We equip vocational colleges with cells for sorting, assembly and machine loading, and will tender a framework supply of small six-axis industrial arms.
Cell frames and guards exist; control cabinets with the drives are a separate lot.

1. We need 200 arms a year, at a middle price for industrial equipment.
2. Payload is 7 kg including the gripper, centred up to 100 mm beyond the tool face. Reach is 900 mm from the base axis to the wrist centre. The arm must withstand 210 N at the tool face.
3. The three main axes must reach at least 300°/s and the wrist axes 250°/s. The base must swing at least 150° each way.
4. Repeatability must be ±0.1 mm at the tool face.
5. Our frames have four M10 threads on a 160 mm square, on floors, walls and ceilings. The fixed base must stay within 250 mm across and 350 mm front to back. Only the bolts may pass below the mounting face.
6. The tool face must follow ISO 9409-1-31.5-4-M5.
7. The arm must reach 350 mm through a machine door 200 mm square.
8. No cable or hose may hang between base and forearm. Compressed air at 6 bar must be available near the wrist.
9. Protection must be IP54, at 0 to 45 °C, because of coolant mist and dust.
10. Each cell has single-phase 230 V and allows 1,500 W.
11. If power fails, the arm must hold its load in any pose, and afterwards know its position.
12. Two people must be able to lift it: 40 kg at most.
13. College technicians must be able to replace motors and wearing drive parts on site with hand tools.

The designer's answer:

**What the joints must hold**

With the arm stretched, the payload's centre lies 856 + 97 + 100 = 1,053 mm from the shoulder axis J2. It needs 7 × 9.81 × 1.053 = 72 N m. The links beyond J2 weigh about 17.4 kg, centred roughly 0.47 m out, and add 80 N m. On a wall J1 carries the same with a lever 45 mm longer, and the shoulder's own offset weight, which the table leaves out.

| Joint | Holding load, N m | Drive, rated / peak | Brake at joint |
|---|---|---|---|
| J1, on a wall | at least 163 | 165 / 312 (limited) | 269 |
| J2 | about 152 | 165 / 390 | 269 |
| J3 | about 62 | 80 / 175 | 104 |
| J4 | about 14 | 21 / 44 | 33 |
| J5 | about 14 | 18 / 44 | 24 |
| J6, load 100 mm off axis | 7 | 7 / 23 | 16 |

The J2 drive is 1.91 N m × 42/30 × 80 = 214 N m before losses, and 165 after them. Its brake gives 2.4 × 1.4 × 80 = 269 N m. The 210 N case needs 210 × 0.953 + 80 = 280 N m at J2, within its peak.

**Forks instead of side-by-side links**

Links bolted side by side are simpler to cast, but one slim bearing then takes J1's peak of 312 N m as a tilting moment. A fork holds the J2 hub in two bearings 81 mm apart, which turns that moment into a pair of 312 / 0.081 = 3.9 kN. J2, J3 and J5 are all forks. A trunnion in the far cheek carries a ball bearing and leaves a bore for cables.

**Gears without backlash, motors off the axes**

A planetary gear with 3 arc minutes of backlash lets the tool move 953 × 0.00087 = 0.8 mm. That rules it out against ±0.1 mm, so all six joints use strain wave gears.

J1, J4 and J6 take sealed units. A size 32 unit has a 142 mm flange, and J2's cheek is 136 mm across. J2 is therefore built round a cup component set, and J3 and J5 follow it, each with its own steel housing, crossed roller bearing, cover and seals.

A motor in line with J2, outside the gear's cover, would reach 79 + 135 = 214 mm from the arm's middle. With a belt, the motor lies across the shoulder and the cover ends at 107 mm. J3's motor sits 177.5 mm from its joint, toward the shoulder. J1's motor stands upright in a box behind the base, because on the axis it would block the cables. J6 alone is direct.

J2's cup has eight M8 screws on a 40 mm circle. Peak torque asks 390 / (8 × 0.02) = 2.4 kN of friction from each. Bare faces at 0.15 need 16 kN of clamping per screw; a friction shim at 0.5 needs 5 kN.

**Bearings in aluminium hubs**

Aluminium grows away from steel rings when warm, and a heavy press fit would close the slim crossed rollers. At J2, J3 and J5 they sit with 0.03 to 0.04 mm of interference, and screwed clamp rings hold them. A threaded lock ring clamps each inner ring on its housing.

**Pieces for 200 arms a year**

Milling the shoulder from solid starts with a block of about 43 kg (238 × 210 × 320 mm), for a link that weighs 9.4 kg with its motor and gear. Die-casting tools for 13 different castings don't pay at this volume. Sand casting gives closed, cored links with walls of mostly 4.5 mm. It asks for draft, 1.5 to 2 mm of stock on machined faces, and ribs that feed the screw bosses.

| Pieces | Material | Process |
|---|---|---|
| Six links, six side covers, elbow cap | aluminium A356 | sand cast, heat-treated to T6, milled, painted |
| Rear plate, wrist cap, zero plate | aluminium 5052-H32 | laser cut, painted |
| Trunnions, gear covers, pulleys, J4 clamp ring | aluminium 6061-T6 | turned, anodised |
| J4 shaft | aluminium 7075-T6 | turned, anodised |
| Gear housings, lock rings, input shafts, tool flange | steel C45 | turned, blackened; bearing seats ground |
| Clamp rings of J2, J3, J5 | steel C45 | turned, painted |
| Motor plates, J4 guard | steel S235 | laser cut, zinc plated |
| Bottom plate, cable clamps | steel DC01 | laser cut, clamps bent, zinc plated |
| J1 belt guard | PA12 | powder printed |
| Cable tubes | acetal | turned |
| Gaskets | NBR | cut from sheet |
| Battery board | FR4 | etched, assembled |

Motors with brake and multi-turn encoder, reducers, HTD belts, bearings, seals, stops and connectors are bought.

**Eleven lines through the joints**

Ten motor lines and one air tube rise through a 29 mm tube in J1's hollow gear. Each leaves at its motor, or the air at its port; the rest go on through the J2 and J3 trunnions, a 16 mm tube at J4 and the J5 trunnion. The cable allows 360° of twist a metre, so J4's 185° needs 0.51 m between grips. That length runs through the J4 tube and a coil inside the forearm; J3 and J5 have coils too. Belts run in the right cheeks and cables in the left. A battery board keeps the encoders' turn counts.

**Building and opening it**

1. The shoulder, with the J1 gear, is lowered into the base and bolted from below.
2. Each hub gets its bearings on the bench and slides between its cheeks. The housing goes in from the belt side, then the trunnion finds its centre from the other. Cup, shaft, grease and cover follow.
3. The forearm is screwed to the J4 shaft through a hole in its fork.
4. The harness is clamped, belts are tensioned on slotted motor plates, and the covers close.

The J1 motor comes out downward, so the arm must leave its frame. The J4 belts need the J5 and J6 couplings undone and the air tube taken off its port. The J6 motor comes out at the back of the wrist, once the tie round its leads is cut.

**Check against the brief**

| Need | Verdict |
|---|---|
| 200 a year, middle price | processes suit the volume; not costed |
| 7 kg | met at rated torque by J2 to J6, J2 with 165 N m against an estimated 152, and by J1 on a floor or ceiling; J1 on a wall to be tested, since the shoulder's own offset weight may use up its 2 N m of margin; both sums must be redone with weighed links, and a joint that falls short needs a larger belt reduction |
| 900 mm reach | met, 901 mm |
| 210 N at tool face | drives meet it, J1 on a wall with 312 N m against about 300 and at most 4 more for the shoulder's own offset weight (9.4 kg, centred less than 45 mm off the axis); with power off, the brakes of J2, J3 and, on a wall, J1 fall short of it at full reach (269, 104 and 269 N m against about 280, 130 and 300), but the brief then asks them only to hold the 7 kg, which takes about 152, 62 and at least 163 N m; forearm root estimated at 38 MPa against about 60 in fatigue, to be tested |
| Speeds | met: 370, 370, 430, 300, 460 and 600°/s against 300 and 250 |
| Base swing | met, ±170° against ±150° |
| ±0.1 mm | to be tested |
| Frame and base room | met: 208 × 296 mm within 250 × 350, 160 mm bolt square, only bolts below |
| Tool face | met: four M5 on 31.5 mm, spigot 40 h8, recess 20 H7, pin hole 5 H7 |
| Machine door | met: forearm 164 × 112 mm in 200 × 200, 436 mm from J4 seam to tool face against 350 |
| Lines inside, air | met; port on the forearm |
| IP54, 0 to 45 °C | to be tested |
| 230 V, 1,500 W | to be tested; motor ratings add up to 1,900 W, so not all can run at full power together, and the controller slows the motion before the mains draw passes 1,500 W |
| Power failure | met by six brakes, each with at least 1.6 times its holding load, and the battery board |
| 40 kg | rated 32 kg; the sum of the links gives 35.6 kg; met either way, to be weighed |
| On-site repair | provided for; to be tested |

Weak spots, all still open:

- At 370 and 430°/s the inputs of J1 to J3 run about 3% over the usual limit for grease. At 300°/s they don't. Their speeds must be capped 3% lower unless the gears' maker allows them.
- The crossed rollers of J2, J3 and J5 lose their preload at about 40 °C, which may cost repeatability. It must be tested at 45 °C too, and the fits revised if it fails.
- The stops of J1 and J3 survive a slow overrun. At full speed with the arm stretched they are damaged and must be renewed; that they still halt the arm must be worked out from its energy. J4 to J6 have software limits only.
- In the last 15° of J3's backward fold, J4 must stay at 0° or 180°.
- The 390 N m that J1's motor could give would put an estimated 50 MPa into the shoulder cheeks' feet, against about 60 in fatigue. A crack there could drop the arm, so at most 60 / 1.5 = 40 MPa is allowed. The J1 drive is therefore limited to 312 N m at the joint, in driving and in braking, which gives 50 × 312 / 390 = 40 MPa. On a floor J1 speeds up a fifth more slowly for it. The feet are still to be tested in fatigue. If the mains fail in motion, the brake's 269 N m and the shorted windings slow J1 together, which no drive limit binds and which may pass 312 N m, so the test must include such stops. The brake leaves 312 − 269 = 43 N m for the windings and the drive's friction; both must be worked out first, and resistors must limit the windings' torque if the sum is higher.
- The brakes of J1 to J5 hold through belts, and a single belt would release its joint when it tears. Each of these joints therefore has two, side by side on the same pulleys: 6 mm wide at J1 to J3, and 4.5 mm at J4 and J5. They are cut from one sleeve, looked at in every service and renewed together; whether one alone carries the joint's peak torque is to be tested with the other cut.
- No electrical line is provided for the gripper; the buyer must be asked whether one is needed.

The J1 limit, the power cap, the speed caps and J4's lock in the backward fold are set in the cabinets, so all four go to that lot with the arm's data and any resistors for the windings, and the arm mustn't run without the J1 limit. I won't release it until the feet have passed in fatigue and each pair of belts has passed with one cut.

design.py (build123d, millimetres) builds the pieces and their assembly, and ends with product, the parts list, where each made piece names the folder of its shop programs. Its other words: bodies: what moves as one, the first standing still; joins: how the copies of a body hold; joints: a tree, each at 0 in the pose drawn; couples: gears, screws, belts and cables; cables: drawn only; order: each copy with the way it comes from, and how far; show: about six seconds of the product at work; stands: false if it is held, hung or bolted down; mounted: what a wall, door or bench holds; yearly: how many are made in a year; spec: the ratings, loads, sizes and flows of such a product; drives: what moves each axis; tools: tool points with their payload; tolerances: datums, sizes and fits that matter, by piece. Part 1 of 5:

FILE: design.py
"""Six-axis industrial robot arm: 7 kg payload, 900 mm reach, harness inside.

Each link has its own frame, with x forward, z up and y across. Belts run in the right (-y) cheeks, cables in the left ones.
"""
import math
from collections import namedtuple
from functools import cache

from build123d import *


# ---------------------------------------------------------------- axes and pose
J2_AHEAD, J2_HEIGHT = 45, 385
ARM_LENGTH, ELBOW_RISE, FOREARM_LENGTH, FLANGE_REACH = 425, 35, 430, 97
SWING, LEAN, FOLD, PITCH = 90, -48, 48, 80  # J1, J2, J3 from square, J5
J1_RANGE, J2_RANGE, J3_RANGE, J4_RANGE, J5_RANGE, J6_RANGE = (-170, 170), (-110, 110), (-210, 50), (-185, 185), (-120, 120), (-360, 360)
# Beyond J3 = -195 the forearm lies between the upper arm's cheeks: there the controller holds J4 at 0 or 180

# ---------------------------------------------------------------- foundry and shop
WALL, THIN_WALL = 4.5, 3.5  # links; covers and the shoulder's roof
DRAFT = math.tan(math.radians(1))  # the fillets of the castings' inside corners are left off
STOCK, PAD_STOCK = 2, 1.5  # on machined outer faces, and on pads inside
PRINT = 18  # length of core prints
LEAD_IN = 0.5
EDGE_BREAK = 0.4  # on the faced outlines of base, elbow housing and forearm, where a hand meets them; left off the solids
PLAY, PRESS, SLIDE = 0.04, 0.02, 0.015  # off the diameter of every pilot; a light press; off a trunnion's journal (g6)
JOURNAL_SLIDE = 0.02  # off a gear housing's journal (g5): it slides into the output bearing, so that no press force passes the rollers, and the lock ring clamps it
# The slim crossed roller bearings sit lightly, and their clamp rings hold them; the ball bearings are still tight at 65 C
HUB_PRESS = {106: 0.04, 86: 0.03, 66: 0.03, 65: 0.04, 42: 0.03}  # off a bearing's seat in a hub, by its diameter; the hub is warmed to 110 C to take it
FLOAT = 0.2  # off a trunnion's pilot: it centres itself in its bearing, and retaining compound sets it there
FITTING, NIP = 0.5, 0.2  # a shim behind each trunnion's bearing is peeled to fit from twice this; a clamp ring stands so far off its floor
GASKET_WIDTH, GASKET, GASKET_GAP = 4.2, 1, 0.8  # sheet of 45 Shore A, and squeezed by a fifth at 1 N m on M4 and 0.5 N m on M3
FORK_GAP, FORK_WALL = 2, 9  # between a hub and its cheeks; the cheek under a reducer
RIM_BOSS, PLATE_BOSS = 10.6, 13
FEED_RIB = 10  # the width of the ribs in the cheeks, through which the bosses are fed from a gear's or trunnion's pad as they freeze
BLIND = 15  # the depth of a boss that keeps a cover screw's thread from opening to the inside

Hub = namedtuple("Hub", "x y r")  # in an outline: a round end about this centre; other entries are (x, y, corner radius)
Cover = namedtuple("Cover", "rim top height screws thread seat")

# ---------------------------------------------------------------- base
BASE_R, COLLAR_R, COLLAR_FROM, COLLAR_TO, BASE_TOP = 94, 104, 190, 210, 218
FOOT, FOOT_TOP, FOOT_PAD, UNDERSIDE = 198, 18, 33, 6
BOLT_SQUARE, BOLT_HOLE, BOLT_SEAT = 160, 11, 15
BOLT_LENGTH, BOLT_WASHER = 30, (10.5, 20, 2)  # M10 into a steel floor plate
BOX_BACK, BOX_TOP, BOX_HALF, BOX_NECK = -168, 201, 70, 62
BOX_PLAN = [(BOX_BACK - 10, -BOX_HALF, 1), (-138, -BOX_HALF, 25), (-110, -BOX_NECK, 25), (-40, -BOX_NECK, 1),
            (-40, BOX_NECK, 1), (-110, BOX_NECK, 25), (-138, BOX_HALF, 25), (BOX_BACK - 10, BOX_HALF, 1)]
MARK_X, MARK_Z, MARK_PAD = 104, 206, (72, 18)
DATUM_PAD, DATUM_X, SIDE_PAD, SIDE_PAD_TOP = 64, 100, 88, 27
FOOT_PINS, FOOT_PIN = [(91, 72), (-91, -72)], (6, 9)  # H7 holes for the floor plate's dowels: across, deep
J1_STOP_R, J1_STOP_BOSS = 126, (17, 22)  # the boss is one with the collar: its radius at the pin and at the collar

# ---------------------------------------------------------------- shoulder
DISC_R, DISC_FROM, DISC_EDGE, DISC_TOP = 105, BASE_TOP + 1, 226, 227.5
ARM_HALF = 45
SHOULDER_GAP, SHOULDER_RIM, SHOULDER_SILL = ARM_HALF + FORK_GAP, 78, DISC_TOP + 1
SHOULDER_WALL = 5  # of the cheeks
SHOULDER_COVER = Cover(
    rim=[(-67, SHOULDER_SILL, 7), (65, SHOULDER_SILL, 7), (65, 298, 60), Hub(J2_AHEAD, J2_HEIGHT, 68), (-67, 322, 170)],
    top=[(-46, SHOULDER_SILL + 7, 5), (58, SHOULDER_SILL + 7, 4), (58, 301, 60), Hub(J2_AHEAD + 1, J2_HEIGHT - 1, 57), (-52, 320, 150)],
    height=28, thread=4, seat=7,
    screws=[(-63, SHOULDER_SILL + 4), (61, SHOULDER_SILL + 4), (74, 319), (108, 374), (76, 440), (2, 431), (-47, 346)])
SHOULDER_CREASE = [(116, 393), (41, 324), (16, 220)], [(132, 379), (80, 306), (68, 220)], 15  # on the crown; at the rim; height there
SHOULDER_DIMPLES = [(-14, 305), (6, 305)]
SADDLE = [(-120, 227), (-44, 268.5), (0, 299.5), (48, 319), (66, 308.5), (130, 293)]  # the roof between the cheeks; its first and last slopes carry the J2 buffers
HAUNCH, HAUNCH_R = (36, 286), 25  # rounds the inside corner of roof and front wall, where the cheeks take the torque of J1: its centre and radius
NOSE, LEDGE = [(60, 278, 2), (90, 299, 3), (90, 315, 1), (60, 315, 1)], (-46, 16)  # under the front buffer; under the rear one, to this x and so deep
WITNESS_Y, SHOULDER_WITNESS, ARM_WITNESS = 4.5, [49], [-4, 16]  # M3 threads in the right cheeks' edges: from the gap, and their angles about J2 and J3
LUG = [(78, -36, 1), (110, -11, 14), (130, -3, 2), (130, 3, 2), (110, 11, 14), (78, 36, 1)]  # meets the J1 buffer
LUG_SIDE = [(80, DISC_FROM + 1, 1), (133, DISC_FROM + 1, 1), (133, 228, 1), (102, 240, 12), (80, DISC_EDGE, 1)]
EARTH_X, EARTH_TOP = 9 - DISC_R, 234  # for the user's bonding strap

# ---------------------------------------------------------------- upper arm: x toward its front, z along it
HUB_R, ARM_EDGE = 60, 12
ARM_SHAFT = [Hub(0, 0, HUB_R - 1), (39, 135, 400), (34, 275, 14), (-62, 275, 14), (-76, 200, 150), (-HUB_R, 80, 400)]
ARM_ANVILS = [(41, 70, 45, 80), (-90, -60, 120, 155)]  # x and z of the thicker walls that meet the J2 buffers
ELBOW_HALF = 48
ARM_GAP, ARM_RIM = ELBOW_HALF + FORK_GAP, 84
ARM_COVER = Cover(
    rim=[(-67, 187, 52), (37, 187, 36), (38, 270, 400), Hub(0, ARM_LENGTH, 56), (-67, 290, 600)],
    top=[(-58, 196, 43), (28, 196, 27), (29, 270, 400), Hub(0, ARM_LENGTH, 46), (-58, 290, 600)],
    height=24, thread=4, seat=7,
    screws=[(-18, 192), (33, 243), (50, 420), (3, 476), (-51, 429), (-61, 289)])
ARM_CREASE = [(56, 455), (19, 330), (2, 180)], [(66, 455), (48, 330), (41, 180)], 11
ARM_FLARE = [(40, 24), (46, 14), (54, 5), (64, 1)]  # y, and how far the fork's foot runs down the shaft there
CROTCH, CROTCH_R = [(-130, 208, 30), (-46, 286, 10), (15, 286, 8), (19, 240, 32), (100, 106, 30), (100, 520, 30), (-130, 520, 30)], 25

# ---------------------------------------------------------------- elbow housing and forearm
TUBE_HIGH, TUBE_FLAT, TUBE_SIDE = 52, 22, 39  # the eight-sided section: half height, half its top, half its side
J4_SEAM, ELBOW_BACK, ELBOW_BOTTOM, BELLY = 90, -58, -74, (66, 76)
BAR_X, BAR_SIZE, BAR_TOP = (-38, 78), (20, 50), 95
J3_STOP = (72, 23)
J4_ZERO_R, J4_LUG = 55.5, (14, 10, 60)  # a lug under the tube on each side of the seam: wide, long, and how far from the axis it ends
CAP = Cover(
    rim=[(-ELBOW_HALF, ELBOW_BOTTOM, 10), (ELBOW_HALF, ELBOW_BOTTOM, 10), (ELBOW_HALF, ELBOW_RISE + TUBE_SIDE, 6), (TUBE_FLAT, ELBOW_RISE + TUBE_HIGH, 12),
         (-TUBE_FLAT, ELBOW_RISE + TUBE_HIGH, 12), (-ELBOW_HALF, ELBOW_RISE + TUBE_SIDE, 6)],
    top=[(-39, -63, 6), (39, -63, 6), (39, 42, 8), (17, 52, 12), (-17, 52, 12), (-39, 42, 8)],
    height=30, thread=4, seat=7,
    screws=[(side * y, z) for side in (-1, 1) for y, z in ((43, -60), (43, 12), (36, 74))])
CAP_SLOPE = (10, 6)  # from this height down the cap's back falls by so much
WRIST_HALF = 34
FOREARM_GAP, FOREARM_RIM, FOREARM_CROTCH, COVER_SEAM, CHEEK_R = WRIST_HALF + FORK_GAP, 44, 356, 188, 45
FOREARM_COVER = Cover(
    rim=[(COVER_SEAM, -40, 5), (216, -51, 40), (275, -55, 400), Hub(FOREARM_LENGTH, 0, CHEEK_R), (275, 55, 400), (216, 51, 40), (COVER_SEAM, 40, 5)],
    top=[(COVER_SEAM + 7, -35, 4), (218, -43, 35), (275, -47, 400), Hub(FOREARM_LENGTH, 0, CHEEK_R - 8), (275, 47, 400), (218, 43, 35), (COVER_SEAM + 7, 35, 4)],
    height=35, thread=3, seat=6,
    screws=[(FOREARM_LENGTH + 41, 0), *((x, side * z) for side in (-1, 1) for x, z in ((204, 42), (289, 50), (359, 46), (433, 41)))])
FOREARM_RAMP = (3.5, 250)  # the cover's height at its seam, and where it is full
FOREARM_CREASE, FOREARM_STEP = [(185, 42), (298, 23), (384, -56)], 1.5
BOSS_D, BOSS_HIGH = 44, 2
WINDOW_X, WINDOW = 379, (24, 15)
FOREARM_DIMPLES, ARM_DIMPLES, DIMPLE = [(338, 24), (356, 22)], [(-14, 287)], (8, 0.8)

# ---------------------------------------------------------------- wrist: x along J6
WRIST_BACK, WRIST_R, WRIST_END, WRIST_EDGE, NECK_D, NECK_END = -47, 41, 30, 5, 62, 62
WRIST_FRONT = NECK_END - 13
NECK_DOTS, NECK_DOT = (-135, -45, 0, 45, 135), (55, 4, 2.5)  # from the top, where the middle one marks the zero of J6; at this x, across, deep
WRIST_OUTLINE = [(WRIST_BACK - 12, 2 - WRIST_END, 6), Hub(0, 0, WRIST_R), (WRIST_FRONT, -WRIST_END, 6), (WRIST_FRONT, WRIST_END, 6), Hub(0, 0, WRIST_R), (WRIST_BACK - 12, WRIST_END - 2, 6)]


def polar(r, angle, about=(0, 0)):
    return about[0] + r * math.cos(math.radians(angle)), about[1] + r * math.sin(math.radians(angle))


def ring_of(d, count, first=None, about=(0, 0)):
    """Evenly spaced spots on a circle; by default they straddle the axes."""
    return [polar(d / 2, (180 / count if first is None else first) + 360 * k / count, about) for k in range(count)]


def oblong(x0, x1, y0, y1, r):
    return [(x0, y0, r), (x1, y0, r), (x1, y1, r), (x0, y1, r)]


def around(centre, spots):
    return [(centre[0] + u, centre[1] + v) for u, v in spots]


def circle_of(pattern, about=(0, 0)):
    """The spots of a bolt circle (across, count, thread, and the first one's angle if they don't straddle the axes)."""
    return ring_of(*pattern[:2], *pattern[3:], about=about)


def clamp_spots(clamp):
    return [polar(way * CLAMP_HOLES / 2, clamp[1], clamp[0]) for way in (-1, 1)]


# ---------------------------------------------------------------- screws: ISO 4762 and ISO 7380 heads, coarse pitches, clearance holes
PITCH_OF = {3: 0.5, 4: 0.7, 5: 0.8, 6: 1, 8: 1.25}
CLEAR = {3: 3.4, 4: 4.5, 5: 5.5, 6: 6.6, 8: 9, 10: 11}
CAP_HEAD = {3: (5.5, 2.5), 4: (7, 3), 5: (8.5, 4), 6: (10, 5), 8: (13, 6), 10: (16, 8)}  # across, key
BUTTON_HEAD = {3: (5.7, 1.65, 2), 4: (7.6, 2.2, 2.5), 5: (9.5, 2.75, 3)}  # across, high, key
FLAT_HEAD = {3: (6.72, 2)}  # ISO 10642: across, key
CAPTIVE_WASHER = {4: (9, 0.8), 5: (10, 1)}  # ISO 10644, on the screws in the motor plates' slots: across, thick
HEX_HEAD, SINK = {5: (8, 3.5)}, {3: 6, 4: 8, 5: 10}  # ISO 4017: across the flats, high; counterbores
KEYS = {15: (5, 2, 2.3), 14: (5, 2, 2.3), 10: (3, 1.2, 1.4), 8: (3, 1.2, 1.4)}  # by shaft: width, how far the key stands out, depth of the hub's keyway; DIN 6885, but 8 mm shafts take the small servos' 3 mm key
KEY_LENGTH = {5: 10, 3: 6}
DOWEL, FLANGE_DOWEL, J1_PIN, J3_PIN = (3, 8, 5), (5, 10, 5), (16, 28, 18), (14, 30, 13)  # across, long, and how deep it is pressed in
DIAMOND = (2, 3.5)  # the half diagonals of the flange dowel's head, which stands out of the flange's back and only clocks it, while its pilot centres it
ZERO_PIN, ZERO_DEPTH = 4, 5  # a gauge pin passes the H7 holes of two links when their joint is at zero

# ---------------------------------------------------------------- bought drive parts
Plug = namedtuple("Plug", "wide high long")
POWER_PLUG, SMALL_PLUG, ENCODER_PLUG = Plug(20, 10, 14), Plug(13, 10, 11), Plug(9, 10, 15)  # none of the three goes on another's socket
# Plugs for the same sockets that stand above the motor's side, along which their leads leave
TALL_POWER_PLUG, TALL_SMALL_PLUG, TALL_ENCODER_PLUG = POWER_PLUG._replace(high=17), SMALL_PLUG._replace(high=15), ENCODER_PLUG._replace(high=15)
Motor = namedtuple("Motor", "side corner flange circle screw spigot shaft reach length plugs")  # plugs: power and brake, encoder
SERVO_600 = Motor(side=60, corner=80, flange=7, circle=70, screw=5, spigot=50, shaft=14, reach=28.5, length=135, plugs=(POWER_PLUG, ENCODER_PLUG))
SERVO_400 = SERVO_600._replace(length=112)
SERVO_100 = Motor(side=40, corner=54, flange=6, circle=46, screw=4, spigot=30, shaft=8, reach=21, length=91, plugs=(SMALL_PLUG, ENCODER_PLUG))
BRAKE_LENGTH, ENCODER_LENGTH, SHAFT_FROM_END = 26, 22, 12
PLUG_STEP, PLUG_WALL, SOCKET_HIGH, PLUG_GAP, PLUG_FROM_END = 10, 2, 4, 1.4, 8
# A steel tie round the brake grips such leads in a rubber saddle, so that no plug takes a pull or a twist
TIE, TIE_FROM_END, SADDLE_LONG, SADDLE_WALL = (4.6, 0.3), 26, 6, 0.6  # the tie: wide, thick

# Hollow units with the flanges and bolt circles of SHG-32-2UH and SHG-17-2UH
Reducer = namedtuple("Reducer", "flange thick bolts body ring reach taps cover bore")  # bolts, taps: circle, count, thread; cover: across, to
J1_REDUCER = Reducer(flange=142, thick=10, bolts=(132, 12, 5), body=120, ring=112, reach=55, taps=(96, 12, 6), cover=(100, 13), bore=36)
J4_REDUCER = Reducer(flange=80, thick=5, bolts=(74, 12, 3), body=62, ring=57, reach=30, taps=(48, 6, 4), cover=(58, 7), bore=19)
J6_CASE, J6_BOLTS, J6_PILOT, J6_OUTPUT, J6_FACE = 26, (54, 8, 3), (40, 3), 44, FLANGE_REACH - 14
RECESS = 2  # a unit's output is centred in a recess this deep

# Cup component sets CSG-32-2A, CSG-25-2A and CSG-17-2A with rigid wave generators, which J2, J3 and J5 are built round
# The circular spline: outside, thick, spigot (across, high), bolts; reach: from there to the cup's boss (across, bore, thick with its clamp ring),
# which has the bolt circle taps and a dowel's hole on the circle pin; room: the bore that the cup needs; cam: the wave generator's width, its hub's, its length
Cup = namedtuple("Cup", "size outside thick spigot bolts reach boss taps pin room cam")
CUP_32 = Cup(size=32, outside=110, thick=14, spigot=(90, 3), bolts=(100, 16, 5), reach=28, boss=(52, 26, 5), taps=(40, 8, 8), pin=42, room=86, cam=(12, 26, 16))
CUP_25 = Cup(size=25, outside=85, thick=10, spigot=(67, 3), bolts=(75, 16, 4), reach=24, boss=(40, 20, 4.5), taps=(30, 8, 6), pin=32, room=66, cam=(9, 26, 16))
CUP_17 = Cup(size=17, outside=60, thick=6.5, spigot=(48, 2.5), bolts=(54, 16, 3), reach=20, boss=(27.2, 10, 4.5), taps=(19, 6, 5), pin=21, room=45, cam=(6.5, 18, 12))
CUP_WALL, DIAPHRAGM = 0.6, 2.4  # the diaphragm stands so far behind the boss's face
SHIM = 0.2  # a friction shim (0.5 against 0.15 bare) lets the cups' small bolt circles hold three times their peak torque

# HTD belts and their pulleys. Two belts run side by side, so that a torn one doesn't release its joint.
# width: of each belt; face: the teeth's length, which leaves the two their side play; line: from the teeth's tips to the pitch line
# The groove: its depth, the radius of its root, the flare of its flanks and the radius of the tips; the 3M root is a tenth wider than the standard's
Belt = namedtuple("Belt", "pitch width face back line flange deep root flare tip")
HTD_5M = Belt(pitch=5, width=6, face=14, back=1.7, line=0.57, flange=1.5, deep=2.2, root=1.6, flare=6, tip=0.5)
HTD_3M = Belt(pitch=3, width=4.5, face=10, back=1.2, line=0.38, flange=1, deep=1.3, root=1.03, flare=9, tip=0.25)
Pulley = namedtuple("Pulley", "belt teeth bore hub recess", defaults=[None, 0])  # hub: on a hollow shaft, its outside, screw circle and count; recess: for the boss of a gear's seal
PULLEY_25, PULLEY_30, PULLEY_42, PULLEY_24, PULLEY_36 = Pulley(HTD_5M, 25, 14, recess=28), Pulley(HTD_5M, 30, 14), Pulley(HTD_5M, 42, 14, recess=28), Pulley(HTD_3M, 24, 8), Pulley(HTD_3M, 36, 8, recess=21)
J1_PULLEY, J4_PULLEY = Pulley(HTD_5M, 42, 36, (52, 44, 6)), Pulley(HTD_3M, 48, 19, (34, 26.5, 4))
J1_BELT, J2_BELT, J3_BELT, J4_BELT, J5_BELT = 405, 425, 480, 267, 351
SET_SCREW, TOPPING = {14: (4, 8), 8: (3, 4)}, 0.2  # a blank is so much larger than its teeth

# The housing of a cup set: its flange (across, thick) and that flange's bolts, its pilot in the cheek's wall, and the crossed roller bearing on its end
# front, tail: the input shaft's bearings, in the cover and in the hub, where the tail one also centres the cup; floor: the thickness of the hub under the cup's boss
# A clamp ring holds that bearing's outer ring in the hub; stand: how far it stands out of the hub's side, into a relief of the cheek; clamp: the count of its screws
# A lock ring, set with thread sealant, clamps the inner ring against the housing's shoulder; lock: its thread, its pitch and the holes for its pin spanner; spacer: a ring that widens the housing's shoulder
# seals: in the lock ring, on a wear sleeve round the cup's seat, and in the cover, on the input shaft; ports: the circle of the two grease plugs; grease: grams of Harmonic Grease SK-1A
Gear = namedtuple("Gear", "cup flange thick bolts pilot wall bearing front tail floor pulley stand clamp lock spacer seals ports grease")
J2_GEAR = Gear(CUP_32, flange=116, thick=2, bolts=CUP_32.bolts, pilot=92, wall=FORK_WALL, bearing=(90, 106, 8), front=(15, 28, 7), tail=(10, 26, 8), floor=16, pulley=PULLEY_42,
               stand=0, clamp=12, lock=(89, 0.75, 3), spacer=1.5, seals=((55, 63, 4), (15, 21, 3)), ports=(79, 2, 4, 0), grease=60)
J3_GEAR = Gear(CUP_25, flange=93, thick=7, bolts=(83, 16, 4, 0), pilot=74, wall=FORK_WALL, bearing=(70, 86, 8), front=(15, 28, 7), tail=(9, 20, 6), floor=12, pulley=PULLEY_25,
               stand=3, clamp=8, lock=(67, 1, 3), spacer=0, seals=((42, 52, 4), (15, 21, 3)), ports=(56, 2, 4, 0), grease=30)
J5_GEAR = Gear(CUP_17, flange=68, thick=7, bolts=(60, 8, 3, 0), pilot=54, wall=5, bearing=(50, 66, 8), front=(10, 19, 5), tail=(5, 10, 4), floor=9.3, pulley=PULLEY_36,
               stand=3, clamp=8, lock=(46, 1, 2), spacer=0, seals=((30, 37, 4), (10, 14, 3)), ports=(42.5, 2, 4, 90), grease=10)
GEAR_RIM, COVER_LIP, TAIL_OUT, END_PLAY, RUNNING = 2.5, 1, 2, 0.2, 0.5  # RUNNING: between faces that turn against each other
COVER_SEAT = {32: 1.5, 25: 1.5, 17: 1.8}  # the seat of a cover's screws above the spigot, by the cup's size
SEAL_BOSS = 2.5  # round the input seal: its wall, and how far it reaches into the pulley
RING_HIGH, RING_LIP, RING_NIP, RING_CIRCLE, RING_OUTSIDE = 3, 1.5, 0.1, 7, 15  # a clamp ring above the hub and above the bearing; the gap under it; its screw circle and outside, over the bearing's
LOCK_LENGTH, LOCK_FLANGE, LOCK_RIM, LOCK_NIP, LOCK_RELIEF, LOCK_PINS = 6.4, 1.5, 2.4, 0.3, 1.5, (4, 2)  # its rim on the inner ring; its gap to the housing's end; the holes: count, deep
SPACER_OVER, DIAPHRAGM_ROOM = 4, 1  # a spacer's outside over its bore, the largest shoulder that a CRBS inner ring takes; behind a cup's diaphragm

FORK_BEARING, WRIST_BEARING, J4_BEARING = (50, 65, 7), (30, 42, 7), (50, 66, 8)  # 6810, 6806, crossed roller: bore, outside, width
J1_SEAL, J4_SEAL = (170, 190, 8), (56, 66, 5)
SLEEVE_WALL, SLEEVE_PRESS = 0.28, 0.08  # a lip on aluminium runs on a wear sleeve, which is so much tighter than its land
J1_SLEEVE_OVER, J4_SLEEVE_OVER, HUB_SLEEVE_OVER = 2, 0.5, 0.8  # and so much wider than its seal
# The stops of J1 to J3 lie just past the range; J4 to J6 have none. Those of J1 and J3 are polyurethane on hardened pins, and are renewed after an overrun at speed
J1_BUFFER, J3_BUFFER, NOOK_END = (28, 12), (22, 17), 0.5
J2_BUFFER, J2_BUFFER_GRIP, J2_BUFFER_SCREWS, J2_BUFFER_FROM = (64, 20, 10), 2.5, [(-20, 0), (20, 0)], 14  # long, wide, high; its middle from the slope's upper end


def spline_back(g):
    """Along a gear, z = 0 is its housing's seat on the cheek, and the hub lies toward +z. This is where the circular spline ends."""
    return -g.thick - g.cup.thick


def cup_floor(g):
    return g.cup.reach - g.thick + SHIM


def gear_seat(g, half):
    """How far a housing's seat lies from the middle of a hub of this half width."""
    return half + g.stand + FORK_GAP + g.wall


def hub_floor(g, half):
    """The y of the face that the cup is bolted to."""
    return cup_floor(g) - gear_seat(g, half)


def ring_seat(g, half):
    """The y of the face under the clamp ring."""
    return RING_HIGH - g.stand - half


def ring_bolts(g):
    return g.bearing[1] + RING_CIRCLE, g.clamp, 3


def bearing_span(g):
    """Where the output bearing begins and ends along its gear."""
    start = g.wall + FORK_GAP + RING_LIP
    return start, start + g.bearing[2]


def lock_span(g):
    """The room for the lock ring, behind the cup's diaphragm."""
    start = cup_floor(g) - SHIM - DIAPHRAGM + DIAPHRAGM_ROOM
    return start, start + LOCK_LENGTH


def is_nut(g):
    """At J2 the lock ring screws over the housing's end; the others screw into it."""
    return g.lock[0] > g.cup.room + 2 * g.lock[1]


def island_high(g):
    """The cup's seat stands so far above the floor of the hub's hollow."""
    return lock_span(g)[1] + RUNNING - cup_floor(g)


def gear_belt_to(g):
    """How far a belt's pulleys reach out from the housing's seat, without the outer flange."""
    return g.front[2] - spline_back(g) + RUNNING + g.pulley.belt.face


def tip_r(pulley):
    return round(pulley.teeth * pulley.belt.pitch / math.tau - pulley.belt.line, 2)


def centres(length, small, large):
    """The distance between two pulleys under a belt of this length."""
    free = length - (small.teeth + large.teeth) * small.belt.pitch / 2
    return round((free + math.sqrt(free ** 2 - 8 * (tip_r(large) - tip_r(small)) ** 2)) / 4, 1)


# ---------------------------------------------------------------- inside the links
DECK, DECK_WEB, DECK_HUB, DECK_BORE = (58, 68), 8, 122, 60
J1_MOTOR, J1_BELT_TO = (-centres(J1_BELT, PULLEY_30, J1_PULLEY), 0), 21.5  # its pulley sits close under the plate, above the harness
HATCH_R, HATCH_HALF, SILL_TOP, FRAME, PORT = 78, 55, 14, 10, (55, 22, BOX_TOP - 16)  # the bottom opening; the rear opening: half width, from, to
EARTH_SPOT, EARTH_SEAT, EARTH_LUG = (-66, 39), DECK[1] - DECK_WEB + PAD_STOCK, (10, 0.8, 6.5, 12)  # under the deck; the lug: across, thick, out to its barrel, high
EARTH_BAR, EARTH_BAR_AT, EARTH_BAR_HOLES = (8, 64, 6), (-46, 112), [(0, -27), (0, 27)]  # on the rear plate's bare inside, seen from behind
SUMP_R, SUMP_BOTTOM, SUMP_FLOOR, SUMP_FLARE, SUMP_TOP, LAND_FROM = 74, DECK[1] + J1_REDUCER.reach + J1_REDUCER.thick, 10, 194, DISC_TOP - 5, 206
J2_AXIS, J2_BELT_WAY, J2_SEAT = (J2_AHEAD, J2_HEIGHT), 80, SHOULDER_GAP + FORK_WALL
J2_MOTOR, J2_MOTOR_FACE = polar(-centres(J2_BELT, PULLEY_30, PULLEY_42), J2_BELT_WAY, J2_AXIS), J2_SEAT + gear_belt_to(J2_GEAR) - SERVO_600.reach
J2_WEB, J3_WEB, WEB_PAD = 6, 4.5, 3  # the hubs' walls behind the cups; a boss's pad is so much larger in radius
J2_ZERO, J3_ZERO, J5_ZERO = (0, 51.5), (-34, -46), (-33, -21)  # the gauge pins' holes, from each axis
J3_AXIS, J3_BELT_WAY, J3_SEAT = (0, ARM_LENGTH), 83, ARM_GAP + FORK_WALL
J3_GEAR_SEAT = gear_seat(J3_GEAR, ELBOW_HALF)
J3_MOTOR_FACE = J3_GEAR_SEAT + gear_belt_to(J3_GEAR) - SERVO_400.reach
J3_MOTOR = polar(-centres(J3_BELT, PULLEY_25, PULLEY_25), J3_BELT_WAY, J3_AXIS)
J4_AXIS, J4_SEAT, BULKHEAD, J4_MOTOR_FACE, ELBOW_FRONT_WALL = (0, ELBOW_RISE), -38, 8, -36, 68
J4_MOTOR = (0, ELBOW_RISE - centres(J4_BELT, PULLEY_24, J4_PULLEY))
J4_BEARING_X, J4_RING_X, J4_RING, J4_RING_BOLTS = 74, 82, (85, 60, 7), (76, 6, 3, 0)
J4_SHAFT_D, J4_SHAFT_BORE, J4_SHAFT_FLANGE, J4_SHAFT_PILOT, J4_SHAFT_TAPS = 40, 20, 6, 36, (31, 6, 5)
FOREARM_BACK, FOREARM_ROOT, FOREARM_ROOM, CROTCH_HOLE = J4_SEAM + 1, 108, 38, 48
ROOT_BORE, ROOT_SEAT = 23, (40, 4)  # the seat of the root screws is faced through this bore: across, high
ROOT_FILLET, ROOT_RIM = 2, (30, 46, 102)  # where the spigot meets the root wall; that wall is full to this radius, and tapers at that one to this x
AIR_X, AIR_SEAT, AIR_BOSS = 322, TUBE_HIGH - 1, (18, 5)  # the air port; its boss inside, across and deep
J5_AXIS, J5_SPACER = (FOREARM_LENGTH, 0), gear_belt_to(J5_GEAR) - SERVO_100.reach
J5_MOTOR = (FOREARM_LENGTH - centres(J5_BELT, PULLEY_24, PULLEY_36), 0)
J6_MOTOR_FACE, WRIST_ROOM, WRIST_PORT, WRIST_CAP = WRIST_FRONT - 3, 25.5, 23, 3
WRIST_CHANNEL = (-10, 27.5, 14)  # for the J6 plugs, their leads and the tie: to this x and this y, half as high
J1_TUBE, J4_TUBE = (33, 29, 48, 108), (18.4, 16, 26, 51)  # outside, bore, flange, length; that of J1 reaches past the heads of its pulley's screws

Trunnion = namedtuple("Trunnion", "flange thick bolts pilot wall bearing bore")
FORK_TRUNNION = Trunnion(flange=86, thick=5, bolts=(77, 6, 4), pilot=68, wall=FORK_WALL, bearing=FORK_BEARING, bore=42)
WRIST_TRUNNION = Trunnion(flange=64, thick=4, bolts=(55, 4, 3), pilot=45, wall=FOREARM_RIM - FOREARM_GAP, bearing=WRIST_BEARING, bore=23)

Plate = namedtuple("Plate", "motor thick corners slots way screw taps", defaults=[()])  # about its motor; way: of the slots, along the belt; taps: M4, for a guard
SLOT_TRAVEL, MOTOR_ROOM = 3, 2.5  # a motor slides half the travel each way, in a cored window that leaves it this room
J1_PLATE = Plate(SERVO_600, 5, [(-31, -31, 8), (-13, -47, 8), (33, -47, 8), (33, 47, 8), (-13, 47, 8), (-31, 31, 8)], [(x, y) for x in (-6, 22) for y in (-39.5, 39.5)], 0, 5, [(8, -39.5), (8, 39.5)])
# The cup that parts the J1 belt from the harness, under that plate: deep, wall, floor, its room round the belt, where its floor and its sides end, its ears (across, thick)
BELT_GUARD_DEEP, BELT_GUARD_WALL, BELT_GUARD_FLOOR, BELT_GUARD_ROOM, BELT_GUARD_ENDS, BELT_GUARD_EAR = 27, 2.5, 2, 3.5, (36, 66), (12, 4)
J2_PLATE = Plate(SERVO_600, 5, [(-56, -29.5, 8), (30, -29.5, 8), (30, 51, 8), (-40, 49, 8), (-56, 16, 8)], [(-46, -16), (-46, 10), (-32, 39), (17, 41)], J2_BELT_WAY, 5)
J3_PLATE = Plate(SERVO_400, 5, oblong(-31.5, 48, -31, 51, 8), [(40, -19), (40, 22), (-24, 41), (14, 41)], J3_BELT_WAY, 5)
J4_PLATE = Plate(SERVO_100, 4, [(-35, -21, 6), (35, -21, 6), (35, 14, 5), (23, 22, 4), (-23, 22, 4), (-35, 14, 5)], [(y, z) for y in (-28.5, 28.5) for z in (-12, 6)], 90, 4)
J5_PLATE = Plate(SERVO_100, 4, oblong(-39, 39, -27, 27, 6), [(x, z) for x in (-30, 30) for z in (-20, 20)], 0, 4)

CLAMP_SHEET, CLAMP_WIDTH, CLAMP_BRIDGE, CLAMP_HOLES, CLAMP_FOOT, CLAMP_CORNER = 1.5, 12, (28, 24), 50, 32, 2  # bridge: inside, wide and high
BASE_CLAMP, SHOULDER_CLAMP, COUPLING_CLAMP, ARM_CLAMP = ((-62, 0), 90), ((-14, 326), -45), ((0, 298), 0), ((0, 348), 0)  # middle, and the way of its two screws
CLAMP_SEAT = 16  # the width of the cut that faces a clamp's bar
THICK, THIN, CORE_BORE = 6, 4, 12  # the power cables of J1 to J3; every other line; seven thin lines, packed
COUPLING_D, COUPLING_LONG = (11, 9.5), 40  # of a power and of an encoder line; those of J5 and J6 are coded apart
COUPLING_APART, BESIDE = 11.6, 11.5  # four lie two by two in their clamp, and the J4 lines so far to each side of them
Clip = namedtuple("Clip", "bore outside off")  # off: from its screw to the middle of its loop
SMALL_CLIP, LARGE_CLIP, CLIP_FOOT = Clip(8.2, 11.2, 13), Clip(CORE_BORE, CORE_BORE + 3, 14.5), 2
CLIP_AT, POST_AT, POST_TOP = (370, 17), (234, 28), 0  # on the forearm's left cheek, where the coil of J5 begins; on a post inside it, where the twist of J4 ends
J3_COIL, J4_COIL, J5_COIL = 35, 32, 27  # the radii of the slack turns round these axes
GUARD_SPOTS, GUARD_SPACER, GUARD_SHEET, GUARD_HOLE = [(-29.5, 1), (29.5, 1)], 25, 3, 30  # the plate behind the J4 pulley, where that twist begins
GUARD = [(-36, -5, 4), (36, -5, 4), (36, 3, 4), Hub(*J4_AXIS, 25), (-36, 3, 4)]
GUARD_GROMMET = (23, 38, 1, 4.5)  # in its hole: bore, across its lip, that lip's thickness, the radius of its mouth
GUARD_BACK, LOOP_FROM = J4_SEAT - GUARD_SPACER - GUARD_SHEET, (32, -18)  # the loop under the elbow cap runs from here to the J4 axis
LOOP_WAY = math.degrees(math.atan2(LOOP_FROM[1] - ELBOW_RISE, LOOP_FROM[0]))
GUARD_CLIP = polar(LARGE_CLIP.off, LOOP_WAY - 90, (LOOP_FROM[0] / 2, (LOOP_FROM[1] + ELBOW_RISE) / 2))

BOTTOM_SHEET, REAR_SHEET, MARK_PLATE, MARK_SCREWS = 2, 4, (58, 12, 2), [(-21, MARK_Z), (21, MARK_Z)]
BOTTOM_PLATE = [(BOX_BACK + 1, -BOX_NECK, 6), (-70, -BOX_NECK, 10), Hub(0, 0, 90), (-70, BOX_NECK, 10), (BOX_BACK + 1, BOX_NECK, 6)]
BOTTOM_SCREWS = [(x, way * y) for way in (-1, 1) for x, y in (polar(84, 35), polar(84, 105), (BOX_BACK + 5, 44))] + [(-126, -58), (-126, 58)]
REAR_PLATE = oblong(1 - BOX_HALF, BOX_HALF - 1, UNDERSIDE + 2, BOX_TOP - 2, 6)
REAR_SCREWS = [(y, z) for y in (-62, 62) for z in (30, 102, 174)] + [(0, 17.5), (0, BOX_TOP - 11)]
Connector = namedtuple("Connector", "at barrel flange holes")  # at: on the rear plate, seen from behind; holes: their square
CONNECTORS = [Connector((-32, 45), 38, 43, 34.9), Connector((32, 39), 25.4, 31, 24.6)]  # MIL-DTL-26482 box receptacles: shell 24 for power, shell 16 for the encoders
CONNECTOR_FLANGE, CONNECTOR_INSIDE, CONNECTOR_OUTSIDE = 3, 14, 15  # the flange with its gasket; from the plate's face
AIR_INLET = (0, 30)
BOARD, BOARD_Z, BOARD_HOLES, SPACER = (76, 72, 1.6), 122, [(x, y) for x in (-33, 33) for y in (-31, 31)], 3
BOARD_CORNER, BATTERY_PLUG, CELL_PLUS, CELL_ROWS = 3, (-20, -29), -26, (17, -2)
HOLDER_PEGS = [(CELL_PLUS + x, row + y) for row in CELL_ROWS for x, y in ((2.75, 6), (49.23, -6))]  # Keystone 2460 AA holder

# Tool flange: ISO 9409-1-31.5-4-M5
FLANGE_D, FLANGE_RECESS, FLANGE_TAPS, FLANGE_PIN, FLANGE_PILOT = 40, (20, 5), ring_of(31.5, 4), (31.5 / 2, 0), 20
FLANGE_SCREWS, FLANGE_SINK = [polar(15.5, angle + apart) for angle in (90, 180, 270) for apart in (-14, 14)], 3.5
FLANGE_NOTCH = (3, 3)  # in its rim, in line with the middle dot of the neck at the zero of J6: across, long


# ================================================================ ways of drawing
def arcs_of(corners, inset=0):
    """The arcs (start, middle, end) of an anticlockwise outline, set in by so much; straight lines join them."""
    lines = []
    for a, b in zip(corners, corners[1:] + corners[:1]):
        ra, rb = (c[2] if isinstance(c, Hub) else 0 for c in (a, b))
        out = math.atan2(b[1] - a[1], b[0] - a[0]) - math.pi / 2 + math.asin((ra - rb) / math.dist(a[:2], b[:2]))
        lines.append((out, a[0] * math.cos(out) + a[1] * math.sin(out) + ra - inset))
    arcs = []
    for corner, (p, kp), (q, kq) in zip(corners, lines[-1:] + lines, lines):
        if isinstance(corner, Hub):
            turn, r, centre = (q - p) % math.tau, corner.r - inset, corner[:2]
        else:
            turn = math.remainder(q - p, math.tau)
            r = max(corner[2] - inset, 1) if turn > 0 else -max(corner[2] + inset, 1)
            centre = ((kp - r) * math.sin(q) - (kq - r) * math.sin(p)) / math.sin(turn), ((kq - r) * math.cos(p) - (kp - r) * math.cos(q)) / math.sin(turn)
        arcs.append([polar(r, math.degrees(p + turn * t), centre) for t in (0, 0.5, 1)])
    return arcs


def outline(corners, inset=0, on=Plane.XY):
    arcs = [[on.from_local_coords(p) for p in arc] for arc in arcs_of(corners, inset)]
    return Wire([edge for arc, after in zip(arcs, arcs[1:] + arcs[:1]) for edge in (Edge.make_three_point_arc(*arc), Edge.make_line(arc[2], after[0]))])


def polygon(points, on=Plane.XY):
    return Wire.make_polygon([on.from_local_coords(p) for p in points])


def side(y):
    """The plane at this y, drawn on as (x, z)."""
    return Plane.XZ.offset(-y)


def across(wire_at, y0, y1):
    """A prism from y0 to y1; wire_at gives its outline on a plane."""
    return Solid.extrude(Face(wire_at(side(y0))), (0, y1 - y0, 0))


def slab(corners, y0, y1, inset=0):
    return across(lambda on: outline(corners, inset, on), y0, y1)


def upright(corners, z0, z1, inset=0):
    return Solid.extrude(Face(outline(corners, inset, Plane.XY.offset(z0))), (0, 0, z1 - z0))


def drafted(corners, half, inset=0):
    """A prism across y that has its drawn size at both faces and swells to the parting."""
    return Solid.make_loft([outline(corners, inset - (half - abs(y)) * DRAFT, side(y)) for y in (-half, 0, half)], ruled=True)


def block(x0, x1, y0, y1, z0, z1):
    return Solid.make_box(x1 - x0, y1 - y0, z1 - z0, Plane((x0, y0, z0)))


def rod(d, start, end):
    way = Vector(end) - Vector(start)
    return Solid.make_cylinder(d / 2, way.length, Plane(start, z_dir=way))


def cross_rod(d, spot, y0, y1):
    return rod(d, (spot[0], y0, spot[1]), (spot[0], y1, spot[1]))


def long_rod(d, spot, x0, x1):
    return rod(d, (x0, *spot), (x1, *spot))


def post(d, spot, z0, z1):
    return rod(d, (*spot, z0), (*spot, z1))


def spun(profile):
    """The solid of a half section (r, z) about z."""
    return Solid.revolve(Face(polygon(profile, Plane.XZ)), 360, Axis.Z)


def both_sides(shape):
    return [shape, shape.mirror(Plane.XZ)]


def round_faces(solid, radius):
    """Rounds the edges of a drafted prism's two faces."""
    faces = solid.faces().filter_by(Plane.XZ).sort_by(Axis.Y)
    return solid.fillet(radius, faces[0].edges() + faces[-1].edges())


def rim_screws(cover):
    """Each screw's spot on the rim, its thread and 1 mm inside the edge, and the way out from there."""
    edge, line, found = outline(cover.rim), outline(cover.rim, cover.thread + 1), []
    for spot in cover.screws:
        at = line.distance_to_with_closest_points(Vector(spot))[1]
        way = (edge.distance_to_with_closest_points(at)[1] - at).normalized()
        found.append(((round(at.X, 1), round(at.Y, 1)), round(math.degrees(math.atan2(way.Y, way.X)))))
    return found


def pillow(cover, wall=0):
    """A cover's body, rolling over from its rim to its flat top; with a wall, the room inside."""
    sections, start = [], -STOCK - 0.5 * bool(wall)
    for angle in (8, 26, 44, 62, 80):
        up = (math.sin(math.radians(angle)) - math.sin(math.radians(8))) / (math.sin(math.radians(80)) - math.sin(math.radians(8)))
        inward = (math.cos(math.radians(8)) - math.cos(math.radians(angle))) / (math.cos(math.radians(8)) - math.cos(math.radians(80)))
        corners = [[a + (b - a) * inward for a, b in zip(low, high)] for low, high in zip(cover.rim, cover.top)]
        corners = [Hub(*c) if isinstance(low, Hub) else tuple(c) for c, low in zip(corners, cover.rim)]
        sections.append(outline(corners, wall * (1 - 0.7 * inward), Plane.XY.offset(up * (cover.height - wall - start) + start)))
    return Solid.make_loft(sections)


def scoop(upper, lower, low, high, toward):
    """What lies beyond and above the slope between two arcs: lower at the height low, upper at high."""
    def section(arc, z):
        a, m, b = (Vector(*p, z) for p in arc)
        far = Vector(*toward, 0)
        return Wire([Edge.make_three_point_arc(a, m, b), Edge.make_line(b, b + far), Edge.make_line(b + far, a + far), Edge.make_line(a + far, a)])
    beyond = [(u[0] + (u[0] - v[0]) / 4, u[1] + (u[1] - v[1]) / 4) for u, v in zip(upper, lower)]
    return Solid.make_loft([section(lower, low), section(beyond, high + (high - low) / 4)], ruled=True)


def rim_spots(cover):
    return [spot for spot, _ in rim_screws(cover)]


# ---------------------------------------------------------------- machined features
# way: out of the face; at: where that face lies; cored: the cast hole; island: what stays in the middle; frame: of a hole that lies aslant
Cut = namedtuple("Cut", "kind way at spots d depth above cored island frame", defaults=[0, None])
WAYS = {"+X": (1, 0, 0), "-X": (-1, 0, 0), "+Y": (0, 1, 0), "-Y": (0, -1, 0), "+Z": (0, 0, 1), "-Z": (0, 0, -1)}
DRILL_POINT, JIG_POINT = 140, 118  # what lies aslant is drilled through a jig


def point(way, at, spot):
    """A spot on a face; its two figures are the other two of x, y and z, in that order."""
    figures = list(spot)
    figures.insert("XYZ".index(way[1]), at)
    return Vector(*figures)


def on_face(way, at, spot=(0, 0), x_way=None):
    return Plane(point(way, at, spot), x_dir=x_way or ((0, 1, 0) if way[1] == "X" else (1, 0, 0)), z_dir=WAYS[way]).location


def drilled(way, at, spots, d, depth, above=1):
    return Cut("drill", way, at, spots, d, depth, above, 0)


def tapped(way, at, spots, thread, depth, above=1):
    return Cut("tap", way, at, spots, thread, depth, above, 0)


def reamed(way, at, spots, d, depth):
    return Cut("ream", way, at, spots, d, depth, 1, 0)


def countersunk(way, at, spots, thread):
    return Cut("sink", way, at, spots, FLAT_HEAD[thread][0], 0, 1, 0)


def milled(way, at, spots, d, depth=0, above=3, cored=0):
    return Cut("mill", way, at, spots, d, depth, above, cored)


def bored(way, at, spot, d, depth, cored=0):
    """A seat that fits, with its lead-in."""
    return Cut("bore", way, at, [spot], d, depth, 0.5, cored)


def aslant(frame, cut):
    """A cut that looks along +Z of this frame."""
    return cut._replace(frame=frame)


def edge_frame(centre, r, angle, y):
    """On a round edge about an axis along y, looking outward."""
    (x, z), (u, w) = polar(r, angle, centre), polar(1, angle)
    return Plane((x, y, z), x_dir=(0, 1, 0), z_dir=(u, 0, w)).location


def place_of(cut, spot):
    return (Location() if cut.frame is None else cut.frame) * on_face(cut.way, cut.at, spot)


def cutter(cut):
    r, deep = cut.d / 2, cut.depth
    tip = lambda radius: radius / math.tan(math.radians((DRILL_POINT if cut.frame is None else JIG_POINT) / 2))
    if cut.kind == "tap":
        core, full = r - PITCH_OF[cut.d] / 2, deep + 3 * PITCH_OF[cut.d]
        wall = [(r, cut.above), (r, -deep), (core, -deep), (core, -full), (0, -full - tip(core))]
    elif cut.kind == "bore":
        wall = [(r + LEAD_IN + cut.above, cut.above), (r, -LEAD_IN), (r, -deep), (0, -deep)]
    elif cut.island:
        inner = cut.island / 2
        return spun([(inner - LEAD_IN, cut.above), (r, cut.above), (r, -deep), (inner, -deep), (inner, -LEAD_IN), (inner - LEAD_IN, 0)])
    elif cut.kind == "sink":
        wall = [(r, cut.above), (r, 0), (0, -r)]
    else:
        wall = [(r, cut.above), (r, -deep), (0, -deep - (0 if cut.kind == "mill" else tip(r)))]
    return spun([(max(r, cut.island / 2), z) for r, z in [(0, cut.above), *wall]])


def machine(cuts):
    """Cuts these features into the part that is being built: seats first, then holes."""
    for kinds in (("mill",), ("bore",), ("drill", "tap", "ream"), ("sink",)):
        tools = [tool.moved(place_of(cut, spot)) for cut in cuts.values() if cut.kind in kinds for tool in [cutter(cut)] for spot in cut.spots]
        if tools:
            add(tools, mode=Mode.SUBTRACT)


def broken(profile, size=LEAD_IN):
    """An anticlockwise half section with its outer corners chamfered."""
    out = []
    for before, here, after in zip(profile[-1:] + profile, profile, profile[1:] + profile[:1]):
        a, b = Vector(here) - Vector(before), Vector(after) - Vector(here)
        if here[0] > 0 and a.normalized().cross(b.normalized()).Z > 0.99:
            cut = min(size, a.length / 3, b.length / 3)
            out += [(round(p.X, 4), round(p.Y, 4)) for p in (Vector(here) - a.normalized() * cut, Vector(here) + b.normalized() * cut)]
        else:
            out.append(here)
    return out

# ================================================================ the skin: each casting's outside, with its machining stock
@cache
def base_form():
    with BuildPart() as form:
        add(spun([(0, UNDERSIDE - STOCK), (BASE_R, UNDERSIDE - STOCK), (BASE_R, COLLAR_FROM), (COLLAR_R, COLLAR_TO), (COLLAR_R, BASE_TOP + STOCK), (0, BASE_TOP + STOCK)]))
        fillet(form.edges().filter_by(GeomType.CIRCLE).filter_by_position(Axis.Z, COLLAR_FROM - 1, COLLAR_TO + 1), 18)
        half = FOOT / 2
        add(drafted(oblong(1 - half, half - 1, -STOCK, FOOT_TOP - 1, 3), half) & upright(oblong(-half - 2, half + 2, -half - 1, half + 1, 14), -STOCK, 40))
        add(drafted(oblong(half - 10, DATUM_X + STOCK, UNDERSIDE - STOCK, FOOT_TOP - 1, 2), DATUM_PAD / 2))
        add(drafted(oblong(-SIDE_PAD / 2, SIDE_PAD / 2, UNDERSIDE - STOCK, SIDE_PAD_TOP, 4), half + 2))
        box = upright(BOX_PLAN, UNDERSIDE - STOCK, BOX_TOP + 10) & drafted(oblong(BOX_BACK - 20, 0, -20, BOX_TOP, 2), BOX_HALF + 1)
        add(box & block(BOX_BACK - STOCK, 0, -100, 100, 0, 300))
        add(drafted(oblong(80, MARK_X + PAD_STOCK, MARK_Z - MARK_PAD[1] / 2, MARK_Z + MARK_PAD[1] / 2, 1.5), MARK_PAD[0] / 2))
        add(upright([Hub(-J1_STOP_R, 0, J1_STOP_BOSS[0]), Hub(-BASE_R, 0, J1_STOP_BOSS[1])], BOX_TOP - 2, BASE_TOP + STOCK))
    return form.part


@cache
def shoulder_form():
    with BuildPart() as form:
        add(spun([(0, SUMP_BOTTOM - STOCK), (SUMP_R, SUMP_BOTTOM - STOCK), (SUMP_R, SUMP_FLARE), (J1_SEAL[0] / 2 + PAD_STOCK, LAND_FROM),
                  (J1_SEAL[0] / 2 + PAD_STOCK, DISC_FROM - STOCK), (DISC_R, DISC_FROM - STOCK), (DISC_R, DISC_EDGE - 2), (DISC_R - 2, DISC_EDGE), (SHOULDER_RIM, DISC_TOP), (0, DISC_TOP + 12)]))
        cheek = [(x, DISC_FROM + 2, 2) for x, z, r in SHOULDER_COVER.rim[:2]] + SHOULDER_COVER.rim[2:]
        add(drafted(cheek, SHOULDER_RIM + STOCK) & spun([(0, DISC_FROM), (DISC_R - 3, DISC_FROM), (DISC_R - 3, DISC_EDGE - 1), (DISC_R + 60, 300), (DISC_R + 60, 500), (0, 500)]))
        add(upright(LUG, DISC_FROM, SHOULDER_SILL + 20) & drafted(LUG_SIDE, LUG[-1][1] + 1))
        add(spun([(0, DISC_FROM + 2), (8, DISC_FROM + 2), (5, EARTH_TOP), (0, EARTH_TOP)]).moved(Pos(EARTH_X, 0, 0)))
        add(drafted(NOSE, J2_BUFFER[0] / 2 + 1))
    return form.part


def shoulder_slot(drop=0, half=SHOULDER_GAP):
    """The room between the cheeks, above the saddle."""
    top = J2_HEIGHT + 85
    return slab([*((x, z - drop, 12) for x, z in SADDLE), (SADDLE[-1][0], top, 5), (SADDLE[0][0], top, 5)], -half, half)


@cache
def arm_form():
    def section(y, run):
        corners = [(x, z - run, r) for x, z, r in ARM_COVER.rim[:2]] + ARM_COVER.rim[2:]
        return outline(corners, (abs(y) - ARM_RIM) * DRAFT, side(y))
    rows = [(0, ARM_FLARE[0][1]), *ARM_FLARE, (ARM_RIM + STOCK, 0)]
    with BuildPart() as form:
        add(Solid.make_loft([section(-y, run) for y, run in rows[:0:-1]] + [section(y, run) for y, run in rows], ruled=True))
        add(round_faces(drafted(ARM_SHAFT, ARM_HALF - 0.5), ARM_EDGE))
        hub = [(0, -ARM_HALF), (HUB_R - 1, -ARM_HALF), (HUB_R, 1 - ARM_HALF), (HUB_R + ARM_HALF * DRAFT, 0), (HUB_R, ARM_HALF - 1), (HUB_R - 1, ARM_HALF), (0, ARM_HALF)]
        add(spun(hub).moved(Rot(90, 0, 0)))
    return form.part


def arm_slot(grow=0):
    """The room between the cheeks, with the nook that lets the J3 buffer swing to its far stop; grown, it takes in their walls."""
    end = polar(math.hypot(*J3_STOP), math.degrees(math.atan2(J3_STOP[1], J3_STOP[0])) - J3_RANGE[0] + NOOK_END, J3_AXIS)
    nook = [Hub(*end, J3_BUFFER[0] / 2 + 1), Hub(end[0] - 26, end[1] + 30, J3_BUFFER[0] / 2 + 6)]
    with BuildPart() as slot:
        add(round_faces(slab(CROTCH, -ARM_GAP - grow, ARM_GAP + grow, -grow), CROTCH_R + grow))
        add(slab(nook, -ELBOW_HALF - J3_BUFFER[1] - 1.5 - grow, 0, -grow))
    return slot.part


def tube_height(y):
    """Half the height of the eight-sided section at y."""
    return TUBE_HIGH + (TUBE_FLAT - abs(y)) * (DRAFT if abs(y) <= TUBE_FLAT else (TUBE_HIGH - TUBE_SIDE) / (ELBOW_HALF - TUBE_FLAT))


def hub_hollow(g, half):
    """The cast hollow in a hub's right side, round the seat of the cup."""
    r, island, face, mouth = g.bearing[1] / 2 - 2 * STOCK, g.seals[0][0] / 2 + PAD_STOCK, hub_floor(g, half) - PAD_STOCK, -half - STOCK
    floor = face + island_high(g)
    return spun([(0, mouth), (r, mouth), (r - 1, floor), (island + 1, floor), (island, face), (0, face)]).moved(Rot(-90, 0, 0))


def ring_pad(g, half):
    """The stock under a clamp ring, where that stands on the hub's side."""
    r = (g.bearing[1] + RING_OUTSIDE) / 2
    return Solid.make_cone(r - 0.2, r + 0.2, 4 * STOCK, Plane((0, -half - PAD_STOCK, 0), z_dir=(0, 1, 0)))


def cheek_relief(g, axis, way):
    """In the right cheek's inner face, for the clamp ring; it opens the way the hub comes in."""
    corners = [(*polar(r, way + angle, axis), 5) for r, angle in ((105, -75), (130, -45), (130, 45), (105, 75))]
    return [Hub(*axis, (g.bearing[1] + RING_OUTSIDE) / 2 + 3), *corners]


def zero_lug(x0, x1, axis_z):
    wide, _, far = J4_LUG
    return drafted(oblong(x0, x1, axis_z - far, axis_z - TUBE_HIGH + 2, 1), wide / 2)


@cache
def elbow_form():
    def section(y):
        edge = (abs(y) - ELBOW_HALF + 6) * (DRAFT if abs(y) <= ELBOW_HALF - 6 else 1)
        low, high, back, front = ELBOW_RISE - tube_height(y), ELBOW_RISE + tube_height(y), ELBOW_BACK - 10, J4_SEAM + 10
        return outline([(back, ELBOW_BOTTOM + edge, 1), (BELLY[0] - edge, ELBOW_BOTTOM + edge, 25), (BELLY[1] - edge, low, 3), (front, low, 1), (front, high, 1), (back, high, 1)], 0, side(y))
    with BuildPart() as form:
        add(Solid.make_loft([section(s * y) for s, ys in ((-1, (ELBOW_HALF, ELBOW_HALF - 6, TUBE_FLAT)), (1, (0, TUBE_FLAT, ELBOW_HALF - 6, ELBOW_HALF))) for y in ys], ruled=True))
        add(zero_lug(BELLY[1] - 4, J4_SEAM + 2 * STOCK, ELBOW_RISE))
        add(block(ELBOW_BACK - STOCK, J4_SEAM + STOCK, -60, 60, -100, 120), mode=Mode.INTERSECT)
        add(ring_pad(J3_GEAR, ELBOW_HALF))
        add(hub_hollow(J3_GEAR, ELBOW_HALF), mode=Mode.SUBTRACT)
        add([drafted(oblong(x - BAR_SIZE[0] / 2, x + BAR_SIZE[0] / 2, BAR_TOP - 16, BAR_TOP + PAD_STOCK, 2), BAR_SIZE[1] / 2) for x in BAR_X])
    return form.part


def forearm_section(y, swell, inset=0):
    """The forearm's outline at y: the eight-sided tube, then the covers' rim, which the top and bottom stand above by swell."""
    high, rear = tube_height(y), J4_SEAM - 10
    (x0, z0, r0), (x1, z1, r1), (x2, z2, r2), hub = FOREARM_COVER.rim[:4]
    lower = [(rear, -high, 1), (x0 + 2, -high, 20), (x1, min(z1, -high - 1) - swell, r1), (x2, z2 - swell, r2)]
    return outline([*lower, Hub(hub.x, 0, hub.r + swell), *((x, -z, r) for x, z, r in lower[::-1])], inset, side(y))


@cache
def forearm_form():
    rim = FOREARM_RIM + STOCK
    spigot = [(0, J4_BEARING_X - STOCK), (J4_BEARING[0] / 2 + PAD_STOCK, J4_BEARING_X - STOCK), (J4_SEAL[0] / 2 + PAD_STOCK, J4_RING_X - STOCK), (J4_SEAL[0] / 2 + PAD_STOCK, J4_SEAM), (0, J4_SEAM)]
    with BuildPart() as form:
        add(Solid.make_loft([forearm_section(y, (FOREARM_RIM - abs(y)) * DRAFT * 1.2) for y in (-ELBOW_HALF, -FOREARM_RIM, -TUBE_FLAT, 0, TUBE_FLAT, FOREARM_RIM, ELBOW_HALF)], ruled=True))
        add(both_sides(block(COVER_SEAM + 1, 500, rim, 60, -80, 80)), mode=Mode.SUBTRACT)
        add(zero_lug(FOREARM_BACK - 2 * STOCK, FOREARM_BACK + J4_LUG[1], 0))
        add(block(0, FOREARM_BACK - STOCK, -60, 60, -80, 80), mode=Mode.SUBTRACT)
        add(spun(spigot).moved(Rot(0, 90, 0)))
    return form.part


def forearm_slot():
    return upright(oblong(FOREARM_CROTCH, FOREARM_LENGTH + 70, -FOREARM_GAP, FOREARM_GAP, 8), -68, 68)


@cache
def wrist_form():
    with BuildPart() as form:
        add(round_faces(drafted(WRIST_OUTLINE, WRIST_HALF), WRIST_EDGE))
        add([rod(NECK_D, (30, 0, 0), (NECK_END + STOCK, 0, 0)), ring_pad(J5_GEAR, WRIST_HALF)])
        add([block(-100, WRIST_BACK - STOCK, -50, 50, -50, 50), hub_hollow(J5_GEAR, WRIST_HALF)], mode=Mode.SUBTRACT)
    return form.part


# ---------------------------------------------------------------- covers: rim on z = 0, crown up
def creased(cover, crease, wall):
    upper, lower, low = crease
    drop = wall * 1.15
    return pillow(cover, wall) - scoop(upper, lower, low - drop, cover.height - drop, (90, 0))


def shoulder_cover_body(wall=0):
    return creased(SHOULDER_COVER, SHOULDER_CREASE, wall)


def arm_cover_body(wall=0):
    return creased(ARM_COVER, ARM_CREASE, wall)


def forearm_cover_body(wall=0):
    high = FOREARM_COVER.height - wall
    slope = (FOREARM_COVER.height - FOREARM_RAMP[0]) / (FOREARM_RAMP[1] - COVER_SEAM)
    ramp = [(x, FOREARM_RAMP[0] + (x - COVER_SEAM) * slope - wall * 1.1) for x in (COVER_SEAM - 20, FOREARM_RAMP[1] + 20)]
    crease = [(x + wall / 3, z + wall / 2) for x, z in FOREARM_CREASE]
    with BuildPart() as body:
        add(pillow(FOREARM_COVER, wall))
        add(across(lambda on: polygon([*ramp, (ramp[0][0], ramp[1][1])], on), -80, 80), mode=Mode.SUBTRACT)
        add(scoop(crease, [(x - 2, z - 4) for x, z in crease], high - FOREARM_STEP, high, (-60, -130)), mode=Mode.SUBTRACT)
        if not wall:
            add(spun([(0, high - 1), (BOSS_D / 2 + 1, high - 1), (BOSS_D / 2 - 2, high + BOSS_HIGH), (0, high + BOSS_HIGH)]).moved(Pos(FOREARM_LENGTH, 0, 0)))
    return body.part
